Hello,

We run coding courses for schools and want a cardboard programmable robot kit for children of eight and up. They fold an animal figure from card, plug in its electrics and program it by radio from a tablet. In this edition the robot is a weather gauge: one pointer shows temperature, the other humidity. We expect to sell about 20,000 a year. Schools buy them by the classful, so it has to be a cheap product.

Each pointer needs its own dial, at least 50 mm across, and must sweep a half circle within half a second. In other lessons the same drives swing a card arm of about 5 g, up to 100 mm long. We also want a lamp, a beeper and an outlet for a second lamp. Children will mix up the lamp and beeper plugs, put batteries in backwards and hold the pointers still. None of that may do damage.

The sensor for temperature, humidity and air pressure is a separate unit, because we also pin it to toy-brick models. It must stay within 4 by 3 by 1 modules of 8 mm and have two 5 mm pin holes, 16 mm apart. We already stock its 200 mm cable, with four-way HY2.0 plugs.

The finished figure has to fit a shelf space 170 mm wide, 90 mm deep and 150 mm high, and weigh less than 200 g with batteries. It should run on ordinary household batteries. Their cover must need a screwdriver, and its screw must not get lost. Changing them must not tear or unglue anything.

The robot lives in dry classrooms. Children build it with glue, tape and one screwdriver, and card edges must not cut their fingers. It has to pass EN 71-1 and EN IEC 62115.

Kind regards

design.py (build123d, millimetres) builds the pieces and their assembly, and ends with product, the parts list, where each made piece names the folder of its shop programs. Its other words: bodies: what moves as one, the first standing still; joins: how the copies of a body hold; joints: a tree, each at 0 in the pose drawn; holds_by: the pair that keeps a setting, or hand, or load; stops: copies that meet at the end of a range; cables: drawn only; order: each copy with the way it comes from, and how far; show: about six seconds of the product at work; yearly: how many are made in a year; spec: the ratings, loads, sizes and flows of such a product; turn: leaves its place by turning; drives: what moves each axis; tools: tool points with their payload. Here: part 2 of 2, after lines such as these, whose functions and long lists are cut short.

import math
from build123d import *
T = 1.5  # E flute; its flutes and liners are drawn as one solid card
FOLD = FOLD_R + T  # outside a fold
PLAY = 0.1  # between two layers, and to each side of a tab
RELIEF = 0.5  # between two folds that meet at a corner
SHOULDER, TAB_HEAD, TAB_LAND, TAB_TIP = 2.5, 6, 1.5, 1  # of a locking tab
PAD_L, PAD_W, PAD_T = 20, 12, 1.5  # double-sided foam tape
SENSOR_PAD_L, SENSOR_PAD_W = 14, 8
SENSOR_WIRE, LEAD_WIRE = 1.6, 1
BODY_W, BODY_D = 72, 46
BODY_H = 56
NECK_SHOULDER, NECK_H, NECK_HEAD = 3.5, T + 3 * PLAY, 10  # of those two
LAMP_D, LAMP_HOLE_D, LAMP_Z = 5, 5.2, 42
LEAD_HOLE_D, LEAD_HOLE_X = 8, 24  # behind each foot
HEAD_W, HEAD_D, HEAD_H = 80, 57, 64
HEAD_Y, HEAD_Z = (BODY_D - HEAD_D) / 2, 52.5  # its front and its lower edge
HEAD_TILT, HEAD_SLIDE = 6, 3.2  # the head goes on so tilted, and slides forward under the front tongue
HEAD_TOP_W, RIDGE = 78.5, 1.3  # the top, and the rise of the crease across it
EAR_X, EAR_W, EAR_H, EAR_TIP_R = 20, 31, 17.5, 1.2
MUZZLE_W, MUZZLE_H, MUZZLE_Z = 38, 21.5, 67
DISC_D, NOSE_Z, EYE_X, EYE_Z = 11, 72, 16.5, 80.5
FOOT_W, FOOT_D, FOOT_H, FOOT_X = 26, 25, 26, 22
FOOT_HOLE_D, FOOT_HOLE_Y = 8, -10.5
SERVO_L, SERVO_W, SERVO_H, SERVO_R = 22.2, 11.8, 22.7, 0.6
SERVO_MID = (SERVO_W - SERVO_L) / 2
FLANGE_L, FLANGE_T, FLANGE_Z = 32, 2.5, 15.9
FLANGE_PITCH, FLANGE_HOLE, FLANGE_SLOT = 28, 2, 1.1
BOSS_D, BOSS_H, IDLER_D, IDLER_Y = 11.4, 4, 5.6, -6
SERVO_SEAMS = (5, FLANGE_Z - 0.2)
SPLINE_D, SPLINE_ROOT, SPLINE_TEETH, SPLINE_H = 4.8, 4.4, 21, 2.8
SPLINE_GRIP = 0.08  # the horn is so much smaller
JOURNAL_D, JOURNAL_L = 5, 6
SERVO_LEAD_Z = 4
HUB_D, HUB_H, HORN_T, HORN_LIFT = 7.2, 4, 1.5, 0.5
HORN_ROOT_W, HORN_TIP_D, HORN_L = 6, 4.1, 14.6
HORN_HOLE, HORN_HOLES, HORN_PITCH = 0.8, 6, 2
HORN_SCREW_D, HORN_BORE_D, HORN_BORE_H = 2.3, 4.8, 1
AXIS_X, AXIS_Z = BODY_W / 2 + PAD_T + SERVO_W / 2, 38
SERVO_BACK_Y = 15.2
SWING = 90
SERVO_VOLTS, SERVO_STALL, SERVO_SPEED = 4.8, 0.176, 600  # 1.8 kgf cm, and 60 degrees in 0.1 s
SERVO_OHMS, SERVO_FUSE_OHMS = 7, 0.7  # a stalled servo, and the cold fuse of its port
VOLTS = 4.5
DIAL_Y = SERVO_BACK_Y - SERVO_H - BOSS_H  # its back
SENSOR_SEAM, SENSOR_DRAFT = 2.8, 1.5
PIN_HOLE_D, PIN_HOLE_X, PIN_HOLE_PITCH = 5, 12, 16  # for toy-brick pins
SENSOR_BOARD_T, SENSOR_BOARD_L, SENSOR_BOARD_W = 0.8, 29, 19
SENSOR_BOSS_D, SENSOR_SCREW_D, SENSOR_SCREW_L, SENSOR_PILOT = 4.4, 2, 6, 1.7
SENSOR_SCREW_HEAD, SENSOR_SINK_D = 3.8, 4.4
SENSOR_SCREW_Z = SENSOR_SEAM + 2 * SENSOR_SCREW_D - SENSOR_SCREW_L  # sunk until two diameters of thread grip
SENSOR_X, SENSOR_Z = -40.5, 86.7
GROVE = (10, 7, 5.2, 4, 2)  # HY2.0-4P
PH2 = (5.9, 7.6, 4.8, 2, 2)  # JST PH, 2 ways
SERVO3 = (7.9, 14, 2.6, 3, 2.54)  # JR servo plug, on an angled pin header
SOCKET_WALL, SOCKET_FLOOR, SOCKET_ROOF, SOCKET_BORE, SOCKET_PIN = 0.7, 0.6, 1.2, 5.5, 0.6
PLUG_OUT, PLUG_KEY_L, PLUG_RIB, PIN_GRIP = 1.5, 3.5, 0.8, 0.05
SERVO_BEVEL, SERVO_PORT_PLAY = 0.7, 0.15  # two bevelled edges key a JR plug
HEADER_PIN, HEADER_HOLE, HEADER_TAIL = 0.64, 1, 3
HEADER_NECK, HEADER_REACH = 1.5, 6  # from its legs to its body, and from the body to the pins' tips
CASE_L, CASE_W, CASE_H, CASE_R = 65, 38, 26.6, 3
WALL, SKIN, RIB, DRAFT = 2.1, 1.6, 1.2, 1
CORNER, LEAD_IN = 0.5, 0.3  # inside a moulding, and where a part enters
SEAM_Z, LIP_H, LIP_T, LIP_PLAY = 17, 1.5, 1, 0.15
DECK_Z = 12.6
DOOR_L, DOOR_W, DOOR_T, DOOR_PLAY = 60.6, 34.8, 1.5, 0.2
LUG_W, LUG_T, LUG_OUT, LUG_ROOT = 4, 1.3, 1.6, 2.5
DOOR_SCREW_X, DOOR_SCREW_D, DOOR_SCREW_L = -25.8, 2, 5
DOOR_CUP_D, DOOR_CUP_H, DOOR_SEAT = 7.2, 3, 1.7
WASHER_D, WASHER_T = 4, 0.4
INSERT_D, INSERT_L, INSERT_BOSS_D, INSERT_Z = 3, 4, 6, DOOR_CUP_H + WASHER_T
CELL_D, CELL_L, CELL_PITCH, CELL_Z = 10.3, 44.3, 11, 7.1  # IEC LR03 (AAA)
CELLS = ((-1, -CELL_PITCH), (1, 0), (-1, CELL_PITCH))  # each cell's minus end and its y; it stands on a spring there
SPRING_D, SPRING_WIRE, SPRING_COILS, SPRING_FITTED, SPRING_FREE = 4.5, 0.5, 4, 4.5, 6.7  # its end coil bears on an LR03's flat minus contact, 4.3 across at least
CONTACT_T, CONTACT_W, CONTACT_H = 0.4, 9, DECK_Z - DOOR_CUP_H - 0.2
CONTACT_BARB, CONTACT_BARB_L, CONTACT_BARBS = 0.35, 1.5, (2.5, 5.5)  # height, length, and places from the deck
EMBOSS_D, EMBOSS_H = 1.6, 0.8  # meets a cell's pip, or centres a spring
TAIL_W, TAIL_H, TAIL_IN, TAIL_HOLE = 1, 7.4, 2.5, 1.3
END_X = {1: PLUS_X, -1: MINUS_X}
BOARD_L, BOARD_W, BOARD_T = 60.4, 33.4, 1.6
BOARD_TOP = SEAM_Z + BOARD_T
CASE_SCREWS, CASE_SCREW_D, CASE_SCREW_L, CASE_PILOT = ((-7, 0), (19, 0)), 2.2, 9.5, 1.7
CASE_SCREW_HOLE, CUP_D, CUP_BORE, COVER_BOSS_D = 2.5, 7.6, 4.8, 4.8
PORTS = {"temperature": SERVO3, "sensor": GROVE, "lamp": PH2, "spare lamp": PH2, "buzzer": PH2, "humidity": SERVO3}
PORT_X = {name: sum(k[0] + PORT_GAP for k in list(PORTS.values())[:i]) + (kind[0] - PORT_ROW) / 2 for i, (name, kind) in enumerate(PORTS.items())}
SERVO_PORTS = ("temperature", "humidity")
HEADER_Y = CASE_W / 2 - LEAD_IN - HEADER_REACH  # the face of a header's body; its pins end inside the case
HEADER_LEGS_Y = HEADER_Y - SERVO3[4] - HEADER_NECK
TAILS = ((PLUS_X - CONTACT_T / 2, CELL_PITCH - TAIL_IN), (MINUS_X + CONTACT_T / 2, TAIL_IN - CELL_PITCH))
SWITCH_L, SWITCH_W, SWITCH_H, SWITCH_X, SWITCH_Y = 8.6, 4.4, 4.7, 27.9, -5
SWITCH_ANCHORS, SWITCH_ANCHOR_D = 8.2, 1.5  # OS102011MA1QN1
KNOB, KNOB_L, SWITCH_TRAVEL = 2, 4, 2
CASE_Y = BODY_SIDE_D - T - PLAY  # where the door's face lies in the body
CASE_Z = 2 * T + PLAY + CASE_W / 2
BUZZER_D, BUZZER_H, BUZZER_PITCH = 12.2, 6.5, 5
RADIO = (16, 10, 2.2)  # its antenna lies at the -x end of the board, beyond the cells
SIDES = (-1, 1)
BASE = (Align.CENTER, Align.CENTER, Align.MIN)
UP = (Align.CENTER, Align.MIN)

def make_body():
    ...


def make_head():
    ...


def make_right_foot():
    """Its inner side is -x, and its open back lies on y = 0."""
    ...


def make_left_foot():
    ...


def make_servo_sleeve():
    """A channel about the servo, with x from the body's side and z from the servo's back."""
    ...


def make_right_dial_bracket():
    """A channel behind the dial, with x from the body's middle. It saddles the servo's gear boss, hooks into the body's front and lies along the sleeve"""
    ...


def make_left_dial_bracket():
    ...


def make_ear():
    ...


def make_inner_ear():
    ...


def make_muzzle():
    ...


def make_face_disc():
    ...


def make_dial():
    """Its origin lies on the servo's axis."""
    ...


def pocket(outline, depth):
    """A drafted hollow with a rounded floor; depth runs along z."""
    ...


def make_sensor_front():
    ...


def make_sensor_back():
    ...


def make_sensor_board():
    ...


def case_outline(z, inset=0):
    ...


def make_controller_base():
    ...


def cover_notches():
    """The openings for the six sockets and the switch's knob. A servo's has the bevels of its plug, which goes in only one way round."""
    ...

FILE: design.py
def make_controller_cover():
    ceiling = CASE_H - SKIN
    with BuildPart() as cover:
        extrude(case_outline(SEAM_Z), amount=CASE_H - SEAM_Z, taper=DRAFT)
        fillet(cover.faces().sort_by(Axis.Z)[-1].edges(), SKIN)
        add(pocket(case_outline(SEAM_Z, WALL), ceiling - SEAM_Z), mode=Mode.SUBTRACT)
        extrude(case_outline(SEAM_Z, WALL - LIP_T - LIP_PLAY), amount=LIP_H + LIP_PLAY, mode=Mode.SUBTRACT)
        add(cover_notches(), mode=Mode.SUBTRACT)
        with BuildSketch(Plane.XY.offset(ceiling)):
            with Locations(*CASE_SCREWS):
                Circle(COVER_BOSS_D / 2)
        extrude(amount=BOARD_TOP - ceiling, taper=DRAFT)
        with Locations(*(Plane((x, y, BOARD_TOP), z_dir=(0, 0, -1)) for x, y in CASE_SCREWS)):
            CounterSinkHole(CASE_PILOT / 2, CASE_SCREW_HOLE / 2, ceiling + RELIEF - BOARD_TOP, 90)
    return cover.part


def make_battery_door():
    with BuildPart() as door:
        with BuildSketch(Plane.XY.offset(DOOR_T)):
            RectangleRounded(DOOR_L, DOOR_W, 1)
        extrude(amount=-DOOR_T, taper=2 * DRAFT)
        # Two lugs, which lie between the cells, hook into the case's end wall.
        with BuildSketch(Plane.XY.offset(DOOR_T)):
            with Locations((DOOR_L / 2 + (LUG_OUT - LUG_ROOT) / 2, 0)), GridLocations(1, CELL_PITCH, 1, 2):
                Rectangle(LUG_ROOT + LUG_OUT, LUG_W)
        extrude(amount=LUG_T, taper=2 * DRAFT)
        chamfer(door.faces().sort_by(Axis.Z)[-2:].edges().group_by(Axis.X)[-1], LEAD_IN)
        # The screw's head sinks into a cup.
        with BuildSketch(Plane.XY.offset(DOOR_T)):
            with Locations((DOOR_SCREW_X, 0)):
                Circle(DOOR_CUP_D / 2)
        extrude(amount=DOOR_CUP_H - DOOR_T, taper=2 * DRAFT)
        with Locations(Plane((DOOR_SCREW_X, 0, 0), z_dir=(0, 0, -1))):
            CounterBoreHole(DOOR_SCREW_D / 2 + PLAY, CUP_BORE / 2 - PLAY, DOOR_SEAT)
    return door.part


def make_controller_board():
    with BuildPart() as board:
        with BuildSketch():
            RectangleRounded(BOARD_L, BOARD_W, 1.5)
            with Locations(*CASE_SCREWS):
                Circle(CASE_SCREW_HOLE / 2, mode=Mode.SUBTRACT)
            with Locations(*TAILS):
                Circle(TAIL_HOLE / 2, mode=Mode.SUBTRACT)
            with Locations(*((PORT_X[name], HEADER_LEGS_Y) for name in SERVO_PORTS)), GridLocations(SERVO3[4], 1, SERVO3[3], 1):
                Circle(HEADER_HOLE / 2, mode=Mode.SUBTRACT)
            with Locations((SWITCH_X, SWITCH_Y)), GridLocations(1, SWITCH_ANCHORS, 1, 2):
                Circle(SWITCH_ANCHOR_D / 2, mode=Mode.SUBTRACT)
        extrude(amount=BOARD_T)
    return board.part


def contact_plate(width, places, embossed):
    """A plate that hangs below y = 0, with barbs on both edges and an emboss before each cell."""
    with BuildPart() as plate:
        with BuildSketch() as outline:
            Rectangle(width, CONTACT_H, align=(Align.CENTER, Align.MAX))
            fillet(outline.vertices(), CONTACT_T)
            with Locations(*((width / 2, -y) for y in CONTACT_BARBS)):
                Polygon((0, 0), (CONTACT_BARB, 0), (CONTACT_BARB, CONTACT_T / 2), (0, CONTACT_BARB_L), align=None)
            mirror(about=Plane.YZ)
        extrude(amount=CONTACT_T)
        if embossed:
            for z, mode in ((CONTACT_T, Mode.ADD), (0, Mode.SUBTRACT)):
                with Locations(*((x, CELL_Z - DECK_Z, z) for x in places)):
                    Cone(EMBOSS_D / 2 + EMBOSS_H, EMBOSS_D / 2, EMBOSS_H, align=BASE, mode=mode)
    return plate.part


def make_bridge_contact(embossed=True):
    with BuildPart() as contact:
        add(contact_plate(CELL_PITCH + CONTACT_W, [s * CELL_PITCH / 2 for s in SIDES], embossed))
    return contact.part


def make_terminal_contact(embossed=True):
    with BuildPart() as contact:
        add(contact_plate(CONTACT_W, [0], embossed))
        with BuildSketch() as tail:
            with Locations((TAIL_IN, 0)):
                Rectangle(TAIL_W, TAIL_H, align=UP)
            chamfer(tail.vertices().group_by(Axis.Y)[-1], LEAD_IN)
        extrude(amount=CONTACT_T)
    return contact.part


def make_cell_spring():
    """A coil that presses its cell with 5.5 N, drawn as a tube."""
    with BuildPart() as spring:
        Cylinder(SPRING_D / 2, SPRING_FITTED, align=BASE)
        Cylinder(SPRING_D / 2 - SPRING_WIRE, SPRING_FITTED, align=BASE, mode=Mode.SUBTRACT)
    return spring.part


# ---- Bought parts
def spline(z, grip=0):
    with BuildSketch(Plane.XY.offset(z)) as teeth:
        Polygon(*(Vector(0, ((SPLINE_ROOT if k % 2 else SPLINE_D) - grip) / 2).rotate(Axis.Z, k * 180 / SPLINE_TEETH) for k in range(2 * SPLINE_TEETH)), align=None)
    return teeth.sketch


def make_servo_case():
    """Motor, gears, potentiometer and driver are part of the bought unit and left out."""
    top = SERVO_H + BOSS_H
    with BuildPart() as case:
        with BuildSketch():
            with Locations((0, SERVO_MID)):
                RectangleRounded(SERVO_W, SERVO_L, SERVO_R)
        extrude(amount=SERVO_H)
        for z in SERVO_SEAMS:
            with BuildSketch(Plane.XY.offset(z)):
                with Locations((0, SERVO_MID)):
                    Rectangle(SERVO_W, SERVO_L)
                    RectangleRounded(SERVO_W - 0.3, SERVO_L - 0.3, SERVO_R, mode=Mode.SUBTRACT)
            extrude(amount=0.2, mode=Mode.SUBTRACT)
        with BuildSketch(Plane.XY.offset(FLANGE_Z)):
            with Locations((0, SERVO_MID)):
                RectangleRounded(SERVO_W, FLANGE_L, SERVO_R)
                with GridLocations(1, FLANGE_PITCH, 1, 2):
                    Circle(FLANGE_HOLE / 2, mode=Mode.SUBTRACT)
                with GridLocations(1, FLANGE_L, 1, 2):
                    Rectangle(FLANGE_SLOT, FLANGE_L - FLANGE_PITCH, mode=Mode.SUBTRACT)
        extrude(amount=FLANGE_T)
        # Gear bosses, and the shallow panel below them
        with Locations((0, SERVO_MID - SERVO_L / 2 + 4, SERVO_H)):
            Box(SERVO_W - 2.4, 6, 0.4, mode=Mode.SUBTRACT)
        with BuildSketch(Plane.XY.offset(SERVO_H - 0.2)):
            Circle(BOSS_D / 2)
            with Locations((0, IDLER_Y)):
                Circle(IDLER_D / 2)
        extrude(amount=BOSS_H + 0.2)
        with Locations((0, 0, top)):
            Hole(JOURNAL_D / 2 + 0.03, JOURNAL_L)
        # The heads of four case screws, and the lead's notch
        with BuildSketch():
            with Locations((0, SERVO_MID)), GridLocations(SERVO_W - 3.4, SERVO_L - 3.4, 2, 2):
                Circle(1.1)
                Circle(0.9, mode=Mode.SUBTRACT)
                Rectangle(1.2, 0.3)
        extrude(amount=0.5, mode=Mode.SUBTRACT)
        with Locations((0, SERVO_W / 2, SERVO_LEAD_Z)):
            Box(3.6, 1, 1.4, mode=Mode.SUBTRACT)
    return case.part


def make_servo_output():
    top = SERVO_H + BOSS_H
    with BuildPart() as output:
        with Locations((0, 0, top - JOURNAL_L)):
            Cylinder(JOURNAL_D / 2, JOURNAL_L + HORN_LIFT, align=BASE)
        extrude(spline(top + HORN_LIFT), amount=SPLINE_H - HORN_LIFT)
        with Locations((0, 0, top + SPLINE_H)):
            Hole(0.85, 4)
    return output.part


def make_horn():
    """It holds on the spline alone, without a screw."""
    with BuildPart() as horn:
        Cylinder(HUB_D / 2, HUB_H, align=BASE)
        with BuildSketch(Plane.XY.offset(HUB_H - HORN_T)):
            Polygon((HORN_ROOT_W / 2, 0), (HORN_TIP_D / 2, HORN_L), (-HORN_TIP_D / 2, HORN_L), (-HORN_ROOT_W / 2, 0), align=None)
            with Locations((0, HORN_L)):
                Circle(HORN_TIP_D / 2)
            with Locations(*((0, HORN_L - k * HORN_PITCH) for k in range(HORN_HOLES))):
                Circle(HORN_HOLE / 2, mode=Mode.SUBTRACT)
        extrude(amount=HORN_T)
        extrude(spline(0, SPLINE_GRIP), amount=SPLINE_H - HORN_LIFT, mode=Mode.SUBTRACT)
        with Locations((0, 0, HUB_H)):
            CounterBoreHole(HORN_SCREW_D / 2, HORN_BORE_D / 2, HORN_BORE_H)
    return horn.part


def pin_row(kind, z, size=SOCKET_PIN):
    with BuildSketch(Plane.XZ.offset(SOCKET_BORE)) as pins:
        with Locations((0, z)), GridLocations(kind[4], 1, kind[3], 1):
            Rectangle(size, size)
    return pins.sketch


def pin_height(kind):
    return (SOCKET_FLOOR + kind[2] - SOCKET_ROOF) / 2


def socket(kind):
    """A keyed side-entry socket on z = 0, with its mouth on y = 0 and facing +y."""
    width, depth, height, *_ = kind
    behind = (Align.CENTER, Align.MAX, Align.MIN)
    with BuildPart() as body:
        Box(width, depth, height, align=behind)
        with Locations((0, 0, SOCKET_FLOOR)):
            Box(width - 2 * SOCKET_WALL, SOCKET_BORE, height - SOCKET_FLOOR - SOCKET_ROOF, align=behind, mode=Mode.SUBTRACT)
            Box(0.56 * width, PLUG_KEY_L, height, align=behind, mode=Mode.SUBTRACT)
        with Locations((0, 0, height - SOCKET_ROOF / 2)):
            Box(0.66 * width, depth, SOCKET_ROOF, align=behind, mode=Mode.SUBTRACT)
        extrude(pin_row(kind, pin_height(kind)), amount=1 - SOCKET_BORE)
    return body.part


def plug(kind):
    """The plug for that socket, in the socket's frame."""
    width, _, height, *_ = kind
    ahead = (Align.CENTER, Align.MIN, Align.MIN)
    with BuildPart() as body:
        with Locations((0, -SOCKET_BORE, SOCKET_FLOOR)):
            Box(width - 2 * SOCKET_WALL, SOCKET_BORE + PLUG_OUT, height - SOCKET_FLOOR - SOCKET_ROOF, align=ahead)
        chamfer(body.faces().sort_by(Axis.Y)[0].edges(), 0.3)
        with Locations((0, PLAY - PLUG_KEY_L, SOCKET_FLOOR)):
            Box(0.56 * width - 2 * PLAY, PLUG_KEY_L + PLUG_OUT - PLAY, height - SOCKET_FLOOR - SOCKET_ROOF / 2, align=ahead)
        # A flange to pull it by, with a rib at each end
        with Locations((0, PLUG_OUT - 1, SOCKET_FLOOR / 2)):
            Box(width - SOCKET_WALL, 1, height - SOCKET_FLOOR, align=ahead)
        with Locations((0, PLAY, SOCKET_FLOOR)), GridLocations(width - 2 * SOCKET_WALL - PLUG_RIB, 1, 2, 1):
            Box(PLUG_RIB, PLUG_OUT - PLAY, height - SOCKET_FLOOR, align=ahead)
        extrude(pin_row(kind, pin_height(kind), SOCKET_PIN - PIN_GRIP), amount=-SOCKET_BORE, mode=Mode.SUBTRACT)
    return body.part


def make_servo_socket():
    """An angled pin header on z = 0, with its body's face on y = 0 and its pins toward +y."""
    _, _, height, pins, pitch = SERVO3
    legs_y = HEADER_LEGS_Y - HEADER_Y
    with BuildPart() as header:
        Box(pins * pitch, pitch, pitch, align=(Align.CENTER, Align.MAX, Align.MIN))
        with Locations((0, legs_y, height / 2)), GridLocations(pitch, 1, pins, 1):
            Box(HEADER_PIN, HEADER_REACH - legs_y, HEADER_PIN, align=(Align.CENTER, Align.MIN, Align.CENTER))
        with Locations((0, legs_y, -HEADER_TAIL)), GridLocations(pitch, 1, pins, 1):
            Box(HEADER_PIN, HEADER_PIN, HEADER_TAIL + (height + HEADER_PIN) / 2, align=BASE)
    return header.part


def make_servo_plug():
    """A JR plug, in its header's frame."""
    width, length, height, pins, pitch = SERVO3
    with BuildPart() as body:
        with BuildSketch(Plane.XZ) as section:
            Rectangle(width, height, align=UP)
            chamfer(section.vertices().group_by(Axis.Y)[-1], SERVO_BEVEL)
        extrude(amount=-length)
        with Locations((0, 0, height / 2)), GridLocations(pitch, 1, pins, 1):
            Box(HEADER_PIN - PIN_GRIP, HEADER_REACH + 1, HEADER_PIN - PIN_GRIP, align=(Align.CENTER, Align.MIN, Align.CENTER), mode=Mode.SUBTRACT)
    return body.part


def make_switch_body():
    with BuildPart() as body:
        Box(SWITCH_W, SWITCH_L, SWITCH_H, align=BASE)
        with Locations((0, 0, SWITCH_H / 2)):
            Box(SWITCH_W - 2, 2 * KNOB + SWITCH_TRAVEL, KNOB + 1.1, mode=Mode.SUBTRACT)
        with Locations((SWITCH_W / 2, 0, SWITCH_H / 2)):
            Box(SWITCH_W, KNOB + SWITCH_TRAVEL + 2 * PLAY, KNOB + PLAY, mode=Mode.SUBTRACT)
    return body.part


def make_switch_slider():
    with BuildPart() as slider:
        Box(SWITCH_W - 2 - PLAY, 2 * KNOB, KNOB + 1)
        Box(SWITCH_W / 2 + KNOB_L, KNOB, KNOB, align=(Align.MIN, Align.CENTER, Align.CENTER))
    return slider.part


def make_lamp():
    with BuildPart() as lamp:
        Cylinder(2.9, 1, align=BASE)
        Cylinder(LAMP_D / 2, 6.1, align=BASE)
        with Locations((0, 0, 6.1)):
            Sphere(LAMP_D / 2)
        with GridLocations(2.5, 1, 2, 1):
            Box(0.5, 0.5, 4, align=(Align.CENTER, Align.CENTER, Align.MAX))
    return lamp.part


def make_buzzer():
    """It sounds through its face on z = 0."""
    with BuildPart() as buzzer:
        Cylinder(BUZZER_D / 2, BUZZER_H, align=BASE)
        Cylinder(1, 1.5, align=BASE, mode=Mode.SUBTRACT)
        with Locations((0, 0, BUZZER_H)), GridLocations(1, BUZZER_PITCH, 1, 2):
            Cylinder(0.3, 1.5, align=BASE)
    return buzzer.part


def make_radio_module():
    with BuildPart() as module:
        Box(*RADIO, align=BASE)
    return module.part


def make_cell():
    with BuildPart() as cell:
        Cylinder(CELL_D / 2, CELL_L - 1.2, align=BASE)
        chamfer(cell.edges().filter_by(GeomType.CIRCLE), 0.4)
        Cylinder(1.85, CELL_L, align=BASE)
    return cell.part


def pan_screw(d, length, head_d, head_h, point):
    with BuildPart() as screw:
        Cylinder(head_d / 2, head_h, align=BASE)
        fillet(screw.edges().sort_by(Axis.Z)[-1], head_h / 2)
        with Locations((0, 0, head_h)):
            Box(0.55 * head_d, 0.5, head_h, mode=Mode.SUBTRACT)
            Box(0.5, 0.55 * head_d, head_h, mode=Mode.SUBTRACT)
        with BuildSketch(Plane.XZ):
            Polygon((0, 0), (0, -length), (max(d / 2 - point, 0.2), -length), (d / 2, point - length), (d / 2, 0), align=None)
        revolve(axis=Axis.Z)
    return screw.part


def make_sensor_screw():
    """Countersunk, with a hexagon socket; its top is z = 0."""
    r, head_r = SENSOR_SCREW_D / 2, SENSOR_SCREW_HEAD / 2
    with BuildPart() as screw:
        with BuildSketch(Plane.XZ):
            Polygon((0, 0), (0, -SENSOR_SCREW_L), (r - 0.3, -SENSOR_SCREW_L), (r, 0.5 - SENSOR_SCREW_L), (r, r - head_r), (head_r, 0), align=None)
        revolve(axis=Axis.Z)
        with BuildSketch():
            RegularPolygon(0.65, 6, major_radius=False)
        extrude(amount=-0.8, mode=Mode.SUBTRACT)
    return screw.part


def make_insert():
    with BuildPart() as insert:
        Cylinder(INSERT_D / 2, INSERT_L, align=(Align.CENTER, Align.CENTER, Align.MAX))
        Hole(DOOR_SCREW_D / 2)
    return insert.part


def make_retaining_washer():
    """Its bore grips the door screw's thread, and is drawn at the thread's size."""
    with BuildPart() as washer:
        Cylinder(WASHER_D / 2, WASHER_T, align=BASE)
        Hole(DOOR_SCREW_D / 2)
    return washer.part


def tape(length, width):
    with BuildPart() as pad:
        Box(length, width, PAD_T, align=BASE)
    return pad.part


# ---- Places
def facing(x, y, z):
    """A piece's z toward the front, its y up."""
    return Location((x, y, z), (90, 0, 0))


CASE = facing(0, CASE_Y, CASE_Z)
SENSOR = facing(SENSOR_X, HEAD_Y - T, SENSOR_Z)
SENSOR_PORT = SENSOR * Location((0, 0, SENSOR_SEAM), (0, 0, 90))
PORT = {name: CASE * Location((x, HEADER_Y if name in SERVO_PORTS else CASE_W / 2, BOARD_TOP)) for name, x in PORT_X.items()}
SERVO = {s: facing(s * AXIS_X, SERVO_BACK_Y, AXIS_Z) for s in SIDES}
HORN_Y = DIAL_Y - HORN_LIFT
EAR_Y, EAR_Z = HEAD_Y + HEAD_D / 2, HEAD_Z + HEAD_H + RIDGE
BUZZER = Location((FOOT_X - FOOT_W / 2 + T, FOOT_HOLE_Y, FOOT_H / 2), (0, 90, 0)) * Rot(0, 0, 90)
SWITCH = CASE * Location((SWITCH_X, SWITCH_Y, BOARD_TOP))


def in_bay(end, y, z, along=0):
    """On the back of the contacts at the +x (1) or the -x end (-1) of the bay, with z into the bay."""
    return CASE * Location(Plane((END_X[end], y, z), (0, -end, 0), (-end, 0, 0))) * Pos(0, 0, along)


if __name__ == "__main__":
    sleeve, ear, inner_ear, disc, dial, pad = make_servo_sleeve(), make_ear(), make_inner_ear(), make_face_disc(), make_dial(), tape(PAD_L, PAD_W)
    servo_case, servo_output, horn = make_servo_case(), make_servo_output(), make_horn()
    bridge, terminal, spring, cell = make_bridge_contact(), make_terminal_contact(), make_cell_spring(), make_cell()
    case_screw = pan_screw(CASE_SCREW_D, CASE_SCREW_L, 4.2, 1.8, 1.7)
    servo_socket, small_socket, sensor_socket = make_servo_socket(), socket(PH2), socket(GROVE)
    servo_plug, small_plug, sensor_plug = make_servo_plug(), plug(PH2), plug(GROVE)
    assembly = Compound(children=[
        Location((0, 0, 0)) * make_body(),  # Body-1
        Location((0, HEAD_Y, HEAD_Z)) * make_head(),  # Head-1
        Location((-FOOT_X, 0, 0)) * make_left_foot(),  # Left foot-1
        Location((FOOT_X, 0, 0)) * make_right_foot(),  # Right foot-1
        *[facing(s * BODY_W / 2, SERVO_BACK_Y, AXIS_Z + SERVO_MID) * Rot(0, 0, 90 - s * 90) * sleeve for s in SIDES],  # Servo sleeve
        *[facing(s * EAR_X, EAR_Y + (1 + s) * T / 2, EAR_Z) * Rot(0, 90 - s * 90, 0) * ear for s in SIDES],  # Ear
        *[facing(s * EAR_X, EAR_Y, EAR_Z) * inner_ear for s in SIDES],  # Inner ear
        facing(0, HEAD_Y, MUZZLE_Z) * make_muzzle(),  # Muzzle-1
        *[facing(s * EYE_X, HEAD_Y, EYE_Z) * disc for s in SIDES],  # Face disc
        facing(0, HEAD_Y - T, NOSE_Z) * disc,  # Face disc-3
        *[SERVO[s] * servo_case for s in SIDES],  # Servo case
        *[SERVO[s] * servo_output for s in SIDES],  # Servo output
        *[facing(s * AXIS_X, HORN_Y, AXIS_Z) * horn for s in SIDES],  # Horn
        Location((0, 0, 0)) * make_left_dial_bracket(),  # Left dial bracket-1
        Location((0, 0, 0)) * make_right_dial_bracket(),  # Right dial bracket-1
        *[facing(s * AXIS_X, DIAL_Y, AXIS_Z) * dial for s in SIDES],  # Dial
        facing(0, T + 1, LAMP_Z) * make_lamp(),  # Lamp-1
        BUZZER * make_buzzer(),  # Buzzer-1
        SENSOR * make_sensor_front(),  # Sensor front-1
        SENSOR * make_sensor_back(),  # Sensor back-1
        SENSOR * Pos(0, 0, SENSOR_SEAM - SENSOR_BOARD_T) * make_sensor_board(),  # Sensor board-1
        SENSOR * Location((PIN_HOLE_X, 0, SENSOR_SCREW_Z), (180, 0, 0)) * make_sensor_screw(),  # Sensor screw-1
        CASE * make_controller_base(),  # Controller base-1
        CASE * make_controller_cover(),  # Controller cover-1
        CASE * make_battery_door(),  # Battery door-1
        CASE * Pos(0, 0, SEAM_Z) * make_controller_board(),  # Controller board-1
        *[CASE * Location((x, y, SEAM_Z - SKIN), (180, 0, 0)) * case_screw for x, y in CASE_SCREWS],  # Case screw
        CASE * Location((DOOR_SCREW_X, 0, INSERT_Z), (180, 0, 0)) * make_insert(),  # Door insert-1
        CASE * Pos(DOOR_SCREW_X, 0, DOOR_CUP_H) * make_retaining_washer(),  # Retaining washer-1
        CASE * Location((DOOR_SCREW_X, 0, DOOR_SEAT), (180, 0, 0)) * pan_screw(DOOR_SCREW_D, DOOR_SCREW_L, 4, 1.6, 0.25),  # Door screw-1
        *[in_bay(s, s * CELL_PITCH, DECK_Z) * terminal for s in SIDES],  # Terminal contact
        *[in_bay(s, -s * CELL_PITCH / 2, DECK_Z) * bridge for s in SIDES],  # Bridge contact
        *[in_bay(end, y, CELL_Z, CONTACT_T) * spring for end, y in CELLS],  # Cell spring
        *[in_bay(end, y, CELL_Z, CONTACT_T + SPRING_FITTED) * cell for end, y in CELLS],  # Cell
        SWITCH * make_switch_body(),  # Switch body-1
        SWITCH * Pos(0, SWITCH_TRAVEL / 2, SWITCH_H / 2) * make_switch_slider(),  # Switch slider-1
        CASE * Pos((RADIO[0] - BOARD_L) / 2 + LEAD_IN, 0, BOARD_TOP) * make_radio_module(),  # Radio module-1
        *[PORT[name] * servo_socket for name in SERVO_PORTS],  # Servo socket
        *[PORT[name] * servo_plug for name in SERVO_PORTS],  # Servo plug
        *[PORT[name] * small_socket for name in ("lamp", "buzzer", "spare lamp")],  # Two-way socket
        *[PORT[name] * small_plug for name in ("lamp", "buzzer")],  # Two-way plug
        *[place * sensor_socket for place in (SENSOR_PORT, PORT["sensor"])],  # Sensor socket
        *[place * sensor_plug for place in (SENSOR_PORT, PORT["sensor"])],  # Sensor plug
        *[Location((s * BODY_W / 2, FOLD + PAD_W / 2, AXIS_Z + SERVO_MID), (0, s * 90, 0)) * pad for s in SIDES],  # Tape pad
        facing(FOLD + (SENSOR_PAD_L - HEAD_W) / 2, HEAD_Y, SENSOR_Z) * tape(SENSOR_PAD_L, SENSOR_PAD_W),  # Sensor tape-1
    ])


# ---- Wiring
def wires(colours, d, start, pitch, stations, end, end_pitch):
    """Wires side by side. start, end and each station: (point, direction, the way across the wires)."""
    route = [(start, pitch), *((station, d + PLAY) for station in stations), (end, end_pitch)]
    return [{"d": d, "finish": f"{colour} plastic",
             "through": [["frame", [round(v, 2) for v in Vector(point) + Vector(side).normalized() * step * (k - (len(colours) - 1) / 2)], [round(v, 2) for v in Vector(way).normalized()]]
                         for (point, way, side), step in route]} for k, colour in enumerate(colours)]


def plugged(name, side=(1, 0, 0)):
    """Where a lead drops into its plug on the controller."""
    back = Pos(0, SERVO3[1], SERVO3[2] / 2) if name in SERVO_PORTS else Pos(0, PLUG_OUT, pin_height(PORTS[name]))
    return (PORT[name] * back).position, (0, 0, -1), side


def servo_lead(s, name):
    """Out of the sleeve, in at the foot of the head's slot, and in a loop of slack down to the controller."""
    x = plugged(name)[0].X
    return wires(("#5a3320", "#c0202a", "#e8761c")[::-s], LEAD_WIRE, ((s * AXIS_X, SERVO_BACK_Y - SERVO_LEAD_Z, AXIS_Z + SERVO_W / 2 - RELIEF), (0, 0, 1), (-s, 0, 0)), LEAD_WIRE + PLAY,
                 [((s * 42.5, 16.5, 48.8), (-s * 0.3, 1, 0.2), (-s, -0.3, 0)),
                  ((s * 38.8, 23.5, 54), (-s * 0.3, 0.5, 1), (-s * 0.3, -1, 0.4)),
                  ((s * 37.5, 24.5, 61), (-s * 0.1, -0.1, 1), (0, -1, 0)),
                  ((s * 37, 20, 73), (-s * 0.1, -0.5, 1), (0, -1, -0.4)),
                  ((s * 28, 12, 107), (-s, 0, 0), (0, -1, 0)),
                  ((x - s * 1.5, 17, 78), (0, 0.3, -1), (-s, -1, 0))],
                 plugged(name, (-s, 0, 0)), SERVO3[4])


sensor_plug_back = (SENSOR_PORT * Pos(0, PLUG_OUT, pin_height(GROVE))).position
sensor_cable = wires(("white", "#f2b705", "#c0202a", "black"), SENSOR_WIRE, (sensor_plug_back, (-1, 0, 0), (0, 0, 1)), GROVE[4],
                     [((-56, -6, 85.5), (-1, 0.6, 0), (0, 0, 1)),
                      ((-62, 8, 84.5), (0, 1, -0.1), (0, 0, 1)),
                      ((-53, 21, 83), (1, 0.45, -0.1), (0, 0, 1)),
                      ((-39, 23.5, 81.5), (1, 0.1, 0), (0, 0, 1)),
                      ((-15, 31, 95), (1, 0.3, 0.7), (-0.7, 0, 1)),
                      ((6, 34, 104), (1, 0, 0), (0, 0, 1)),
                      ((17, 34, 90), (0, 0, -1), (1, 0, 0)),
                      ((7, 31, 80), (-1, -0.3, -0.4), (0.4, 0, -1)),
                      ((-7, 25, 72), (-1, -0.4, -1), (1, 0, -1)),
                      ((PORT_X["sensor"], 22, 59), (0, 0, -1), (1, 0, 0))],
                     plugged("sensor"), GROVE[4])
lamp_lead = wires(("black", "#c0202a"), LEAD_WIRE, ((0, T + 5, LAMP_Z), (0, 1, 0), (1, 0, 0)), 2.5,
                  [((0, 10.5, 37), (0, 0, -1), (1, 0, 0)), ((0, 5.5, 16), (0, 0, -1), (1, 0, 0)), ((0, 10, 11), (0, 1, 0), (1, 0, 0)), ((0, 14.5, 16), (0, 0, 1), (1, 0, 0)),
                   ((-1, 13, 46), (0, 0, 1), (1, 0, 0)), ((-1.5, 17, 50), (0, 1, 0), (1, 0, 0))],
                  plugged("lamp"), PH2[4])
buzzer_lead = wires(("#c0202a", "black"), LEAD_WIRE, ((BUZZER * Pos(0, 0, BUZZER_H + 1.5)).position, (1, 0, 0), (0, 0, -1)), BUZZER_PITCH,
                    [((LEAD_HOLE_X, -3, FOOT_H / 2), (0, 1, 0), (0, 0, -1)), ((LEAD_HOLE_X, 3, FOOT_H / 2), (0, 1, 0), (0, 0, -1)),
                     ((19, 11, 13), (-1, 0, 0), (0, 0, -1)), ((13.5, 11, 20), (0, 0, 1), (-1, 0, 0)), ((13.5, 11, 45), (0, 0, 1), (-1, 0, 0)),
                     ((13.5, 15.5, 58), (0, 0, 1), (-1, 0, 0)), ((13.5, 14.5, 70), (0, 0, 1), (-1, 0, 0)), ((13.5, 19, 75), (0, 1, 0), (-1, 0, 0)), ((13.5, 23.5, 70), (0, 0, -1), (-1, 0, 0))],
                    plugged("buzzer", (-1, 0, 0)), PH2[4])

KRAFT, SENSOR_WHITE, CASE_WHITE = "#c89f70 card", "#f3efe4 plastic", "#e9e9e6 plastic"
FRONT, REAR, ABOVE = [0, -1, 0], [0, 1, 0], [0, 0, 1]


def made(names, material, finish):
    return {name: {"folder": name.lower().replace(" ", "_"), "material": material, "finish": finish} for name in names.split(", ")}


def put(copies, way=None, travel=30):
    return {"put": copies.split(", "), **({"from": way, "travel": travel} if way else {})}


SERVO_NAME = "9 g micro servo 3.5 to 6 V, 1.8 kgf cm at 4.8 V, with its lead"
SWITCH_NAME = "slide switch SPDT OS102011MA1QN1, side knob, 0.1 A 12 V"

product = {
    "name": "Cardboard robot with environment sensor",
    "yearly": 20000,
    "pieces": {
        **made("Body, Head, Left foot, Right foot, Servo sleeve, Left dial bracket, Right dial bracket, Ear, Inner ear, Muzzle, Face disc", "card", KRAFT),
        **made("Dial", "card", "#d2b574 card"),
        **made("Sensor front, Sensor back", "PC", SENSOR_WHITE),
        **made("Sensor board", "FR4", "black"),
        **made("Controller base, Controller cover, Battery door", "ABS", CASE_WHITE),
        **made("Controller board", "FR4", "green"),
        **made("Bridge contact, Terminal contact", "brass C260", "nickel"),
        **made("Cell spring", "spring steel", "nickel"),
        "Servo case": {"bought": SERVO_NAME, "finish": "black plastic", "grams": 8.6},
        "Servo output": {"bought": SERVO_NAME, "finish": "white plastic", "grams": 0.4},
        "Horn": {"bought": "single-arm servo horn, 21 teeth", "finish": "white plastic", "material": "acetal (POM)", "grams": 0.3},
        # The lamp comes with its lead, whose two joints are sleeved; the sleeves are left off
        "Lamp": {"bought": "LED 5", "finish": "#9c0f1e plastic"},
        "Buzzer": {"bought": "piezo buzzer 12.2 x 6.5, 4 kHz, 3 to 5 V 10 mA, with its lead", "finish": "black plastic", "grams": 1},
        "Cell": {"bought": "CELL AAA", "grams": 11.5},
        "Switch body": {"bought": SWITCH_NAME, "finish": "zinc steel", "grams": 0.5},
        "Switch slider": {"bought": SWITCH_NAME, "finish": "black plastic", "grams": 0.1},
        "Radio module": {"bought": "Bluetooth LE module MDBT42Q, 16 x 10 x 2.2, with its antenna", "finish": "zinc steel", "grams": 0.6},
        "Servo socket": {"bought": "angled pin header connector 1 x 3, pitch 2.54, 3 A", "finish": "black plastic", "grams": 0.3},
        "Servo plug": {"bought": "JR servo plug, bevelled, 3 ways, 3 A", "finish": "black plastic", "grams": 0.4},
        "Two-way socket": {"bought": "JST S2B-PH-K socket, 2 A", "finish": "white plastic", "grams": 0.15},

        "Two-way plug": {"bought": "JST PHR-2 plug, 2 A", "finish": "white plastic", "grams": 0.1},
        "Sensor socket": {"bought": "HY2.0-4P socket, 1 A", "finish": "#962d45 plastic", "grams": 0.3},
        "Sensor plug": {"bought": "HY2.0-4P plug, 1 A", "finish": "white plastic", "grams": 0.2},
        "Case screw": {"bought": f"TAPPING {CASE_SCREW_D}x{CASE_SCREW_L}"},
        "Door screw": {"bought": f"ISO7045 M{DOOR_SCREW_D}x{DOOR_SCREW_L}"},
        "Door insert": {"bought": f"INSERT M{DOOR_SCREW_D}x{INSERT_L}"},
        "Retaining washer": {"bought": f"nylon retaining washer for M{DOOR_SCREW_D}, {WASHER_D} x {WASHER_T}", "material": "PA6", "finish": "white plastic", "grams": 0.01},
        "Sensor screw": {"bought": "countersunk thread-forming screw 2 x 6, hexagon socket", "finish": "blackened steel", "grams": 0.15,
                         "threads": [{"male": True, "d": SENSOR_SCREW_D, "pitch": -0.6, "from": [0, 0, -1], "to": [0, 0, -SENSOR_SCREW_L]}]},
        "Tape pad": {"bought": f"double-sided foam tape {PAD_L} x {PAD_W} x {PAD_T}", "material": "foam", "finish": "black foam", "grams": 0.1},
        "Sensor tape": {"bought": f"double-sided foam tape {SENSOR_PAD_L} x {SENSOR_PAD_W} x {PAD_T}", "material": "foam", "finish": "white foam", "grams": 0.05},
    },
    "bodies": {"frame": ["Body-1"], "temperature pointer": ["Servo output-1", "Horn-1"], "humidity pointer": ["Servo output-2", "Horn-2"], "slider": ["Switch slider-1"]},
    # The soldered legs of the switch and of the lamp, buzzer and sensor sockets are left off
    "joins": [
        *[[copy, "Body-1", "snap"] for copy in ("Head-1", "Left foot-1", "Right foot-1")],
        *[join for n, hand in ((1, "Left"), (2, "Right")) for join in (
            [f"Inner ear-{n}", f"Ear-{n}", "glue"], [f"Face disc-{n}", "Head-1", "glue"],
            [f"Tape pad-{n}", "Body-1", "glue"], [f"Servo case-{n}", f"Tape pad-{n}", "glue"], [f"Servo sleeve-{n}", f"Servo case-{n}", "glue"],
            [f"{hand} dial bracket-1", f"Servo sleeve-{n}", "glue"], [f"Dial-{n}", f"{hand} dial bracket-1", "glue"], [f"Horn-{n}", f"Servo output-{n}", "press"],
            [f"Terminal contact-{n}", "Controller base-1", "press"], [f"Terminal contact-{n}", "Controller board-1", "solder"],
            [f"Bridge contact-{n}", "Controller base-1", "press"],
            [f"Servo socket-{n}", "Controller board-1", "solder"], [f"Servo plug-{n}", f"Servo socket-{n}", "press"],
            [f"Two-way plug-{n}", f"Two-way socket-{n}", "press"], [f"Sensor plug-{n}", f"Sensor socket-{n}", "press"])],
        ["Muzzle-1", "Head-1", "glue"], ["Face disc-3", "Muzzle-1", "glue"],
        ["Sensor tape-1", "Head-1", "glue"], ["Sensor back-1", "Sensor tape-1", "glue"],
        ["Lamp-1", "Body-1", "glue"], ["Buzzer-1", "Right foot-1", "glue"],  # a dab on the lamp's flange and on the buzzer's rim
        ["Door insert-1", "Controller base-1", "press"],  # knurled, and melted into its boss
        ["Cell spring-1", "Terminal contact-1", "solder"], ["Cell spring-2", "Bridge contact-2", "solder"], ["Cell spring-3", "Bridge contact-1", "solder"],
        ["Sensor socket-1", "Sensor board-1", "solder"],
        *[[copy, "Controller board-1", "solder"] for copy in ("Sensor socket-2", "Two-way socket-1", "Two-way socket-2", "Two-way socket-3", "Switch body-1", "Radio module-1")],
    ],
    "joints": [
        *[{"name": name, "type": "hinge", "on": "frame", "moves": f"{name} pointer", "at": [s * AXIS_X, HORN_Y, AXIS_Z], "axis": [0, 1, 0], "range": [-SWING, SWING]}
          for s, name in zip(SIDES, SERVO_PORTS)],
        {"name": "power", "type": "slide", "on": "frame", "moves": "slider", "at": list((SWITCH * Pos(0, 0, SWITCH_H / 2)).position), "axis": [0, 0, 1], "range": [-SWITCH_TRAVEL, 0],
         "holds_by": ["Switch body-1", "Switch slider-1"]},
    ],
    "stops": [{"joint": "power", "at": at, "between": ["Switch slider-1", "Switch body-1"]} for at in (-SWITCH_TRAVEL, 0)],
    # Torque and speed are those at the cells' voltage; a third of the stall torque lasts (0.22 A), and the port's fuse takes a little off the peak.
    "drives": [{"joint": name, "by": [f"Servo case-{n}", f"Servo output-{n}"], "rated": round(SERVO_STALL * VOLTS / SERVO_VOLTS / 3, 3),
                "peak": round(SERVO_STALL * VOLTS / SERVO_VOLTS * SERVO_OHMS / (SERVO_OHMS + SERVO_FUSE_OHMS), 3), "speed": round(SERVO_SPEED * VOLTS / SERVO_VOLTS, -1), "brake": False}
               for n, name in ((1, "temperature"), (2, "humidity"))],
    "tools": [{"on": f"Horn-{n}", "at": [s * AXIS_X, HORN_Y - HUB_H, AXIS_Z + HORN_L], "payload_kg": 0.005} for n, s in zip((1, 2), SIDES)],
    # Rails: VBAT, 4.5 V from three AAA cells, 1.5 A peak, by the terminal contacts to the resettable fuse.
    #   +4V5, 1.5 A peak, behind two MOSFETs back to back: both servos, the lamp and the buzzer. One MOSFET blocks reversed cells, the other cuts everything.
    #   The slide switch carries only their gate current, 0.05 mA; there is no stop button.
    #   +3V3, 250 mA, from the regulator: radio module and sensor.
    # Each servo holds its own driver and potentiometer; its three wires (ground, supply, pulse through 1 kilohm) reach J1 or J6.
    #   Each port takes +4V5 through a resettable fuse of its own, which holds 0.25 A and opens at 0.5: a held servo, 0.6 A, is cut off.
    #   For part-used cells each port also has a 0.05 ohm resistor with a sense amplifier, and a MOSFET: after 0.5 s above 0.25 A the controller switches it off for 5 s.
    # Sensor: four wires (ground, +3V3, data, clock) to J2, 2 mA. Lamp: two wires to J3, 9 mA through a transistor; J4 is spare.
    # Buzzer: two wires to J5, 7 mA through a transistor.
    #   J3, J4 and J5 share one pin-out: red to +4V5 on pin 1, black to pin 2, which has a series resistor. Lamp and buzzer bear each other's socket.
    "cables": [*sensor_cable, *servo_lead(-1, "temperature"), *servo_lead(1, "humidity"), *lamp_lead, *buzzer_lead],
    "order": [
        {"group": "sensor", "steps": [put("Sensor board-1"), put("Sensor socket-1", FRONT), put("Sensor back-1", REAR), put("Sensor front-1", FRONT), put("Sensor screw-1", REAR)]},
        {"group": "board", "steps": [put("Controller board-1"), put("Servo socket-1, Servo socket-2, Sensor socket-2, Two-way socket-1, Two-way socket-2, Two-way socket-3", FRONT),
                                     put("Switch body-1, Switch slider-1, Radio module-1", FRONT)]},
        {"group": "minus", "steps": [put("Terminal contact-1"), put("Cell spring-1", [1, 0, 0])]},
        {"group": "left bridge", "steps": [put("Bridge contact-1"), put("Cell spring-3", [1, 0, 0])]},
        {"group": "right bridge", "steps": [put("Bridge contact-2"), put("Cell spring-2", [-1, 0, 0])]},
        {"group": "controller", "steps": [
            put("Controller base-1"), put("Door insert-1", REAR), put("Terminal contact-2", REAR), put("@minus", REAR), put("@left bridge", REAR), put("@right bridge", REAR),
            put("@board", FRONT), put("Controller cover-1", FRONT), put("Case screw-1, Case screw-2", REAR), put("Cell-1, Cell-2, Cell-3", REAR),
            put("Retaining washer-1", REAR),  # once the screw has passed it, it keeps the screw in the door
            {"put": ["Battery door-1"], "turn": {"at": [DOOR_L / 2, CASE_Y - DOOR_T / 2, CASE_Z], "axis": [0, 0, 1], "angle": -8}, "path": [[-3, 0.4, 0], [0, 20, 0]]},
            put("Door screw-1", REAR)]},
        {"group": "right foot", "steps": [put("Right foot-1"), {"put": ["Buzzer-1"], "path": [[4, 0, 0], [0, 30, 0]]}]},
        put("Body-1"),
        {"put": ["Lamp-1"], "path": [[0, 12, 0], [0, 0, 30]]},
        put("Left foot-1", FRONT), put("@right foot", FRONT),
        put("Tape pad-1", [-1, 0, 0]), put("Servo case-1, Servo output-1", [-1, 0, 0]), put("Servo sleeve-1", [-1, 0, 0]),
        put("Tape pad-2", [1, 0, 0]), put("Servo case-2, Servo output-2", [1, 0, 0]), put("Servo sleeve-2", [1, 0, 0]),
        {"put": ["Left dial bracket-1", "Right dial bracket-1"], "path": [[0, 0, SHOULDER], [0, -40, 0]]},
        # The controller lies loose in its pocket; with the head off it slides out, for its cells to be changed.
        put("@controller", ABOVE, 70),
        put("Servo plug-1, Servo plug-2, Sensor plug-2, Two-way plug-1, Two-way plug-2", ABOVE),
        # The leads hang over the body's rim, and the head's open slots come down over them.
        {"put": ["Head-1"], "turn": {"at": [0, T / 2, BODY_H + NECK_H / 2], "axis": [1, 0, 0], "angle": HEAD_TILT},
         "path": [list(Vector(0, HEAD_SLIDE, 0).rotate(Axis.X, HEAD_TILT)), [0, 0, 40]]},
        *[{"put": [f"Ear-{n}"], "path": [[-s * SHOULDER, 0, 0], [0, 0, 20]]} for n, s in zip((1, 2), SIDES)], put("Inner ear-1, Inner ear-2", ABOVE),
        put("Muzzle-1", FRONT), put("Face disc-1, Face disc-2, Face disc-3", FRONT), put("Sensor tape-1", FRONT), put("@sensor", FRONT), put("Sensor plug-1", [-1, 0, 0]),
        # Each horn goes on before the dial's glue sets, and its hub centres the notch.
        put("Dial-1, Dial-2", FRONT), put("Horn-1, Horn-2", FRONT),
    ],
    "show": [
        {"move": {"temperature": -SWING, "humidity": -SWING}, "seconds": 1},
        {"move": {"temperature": SWING, "humidity": SWING}, "seconds": 1.5},
        {"move": {"temperature": -60, "humidity": 45}, "seconds": 1.5},
        {"light": True, "seconds": 1},
        {"move": {"temperature": 0, "humidity": 0}, "seconds": 1},
    ],
    "spec": {"grams": 150, "volts": VOLTS, "size": [147, 77, 135]},
}
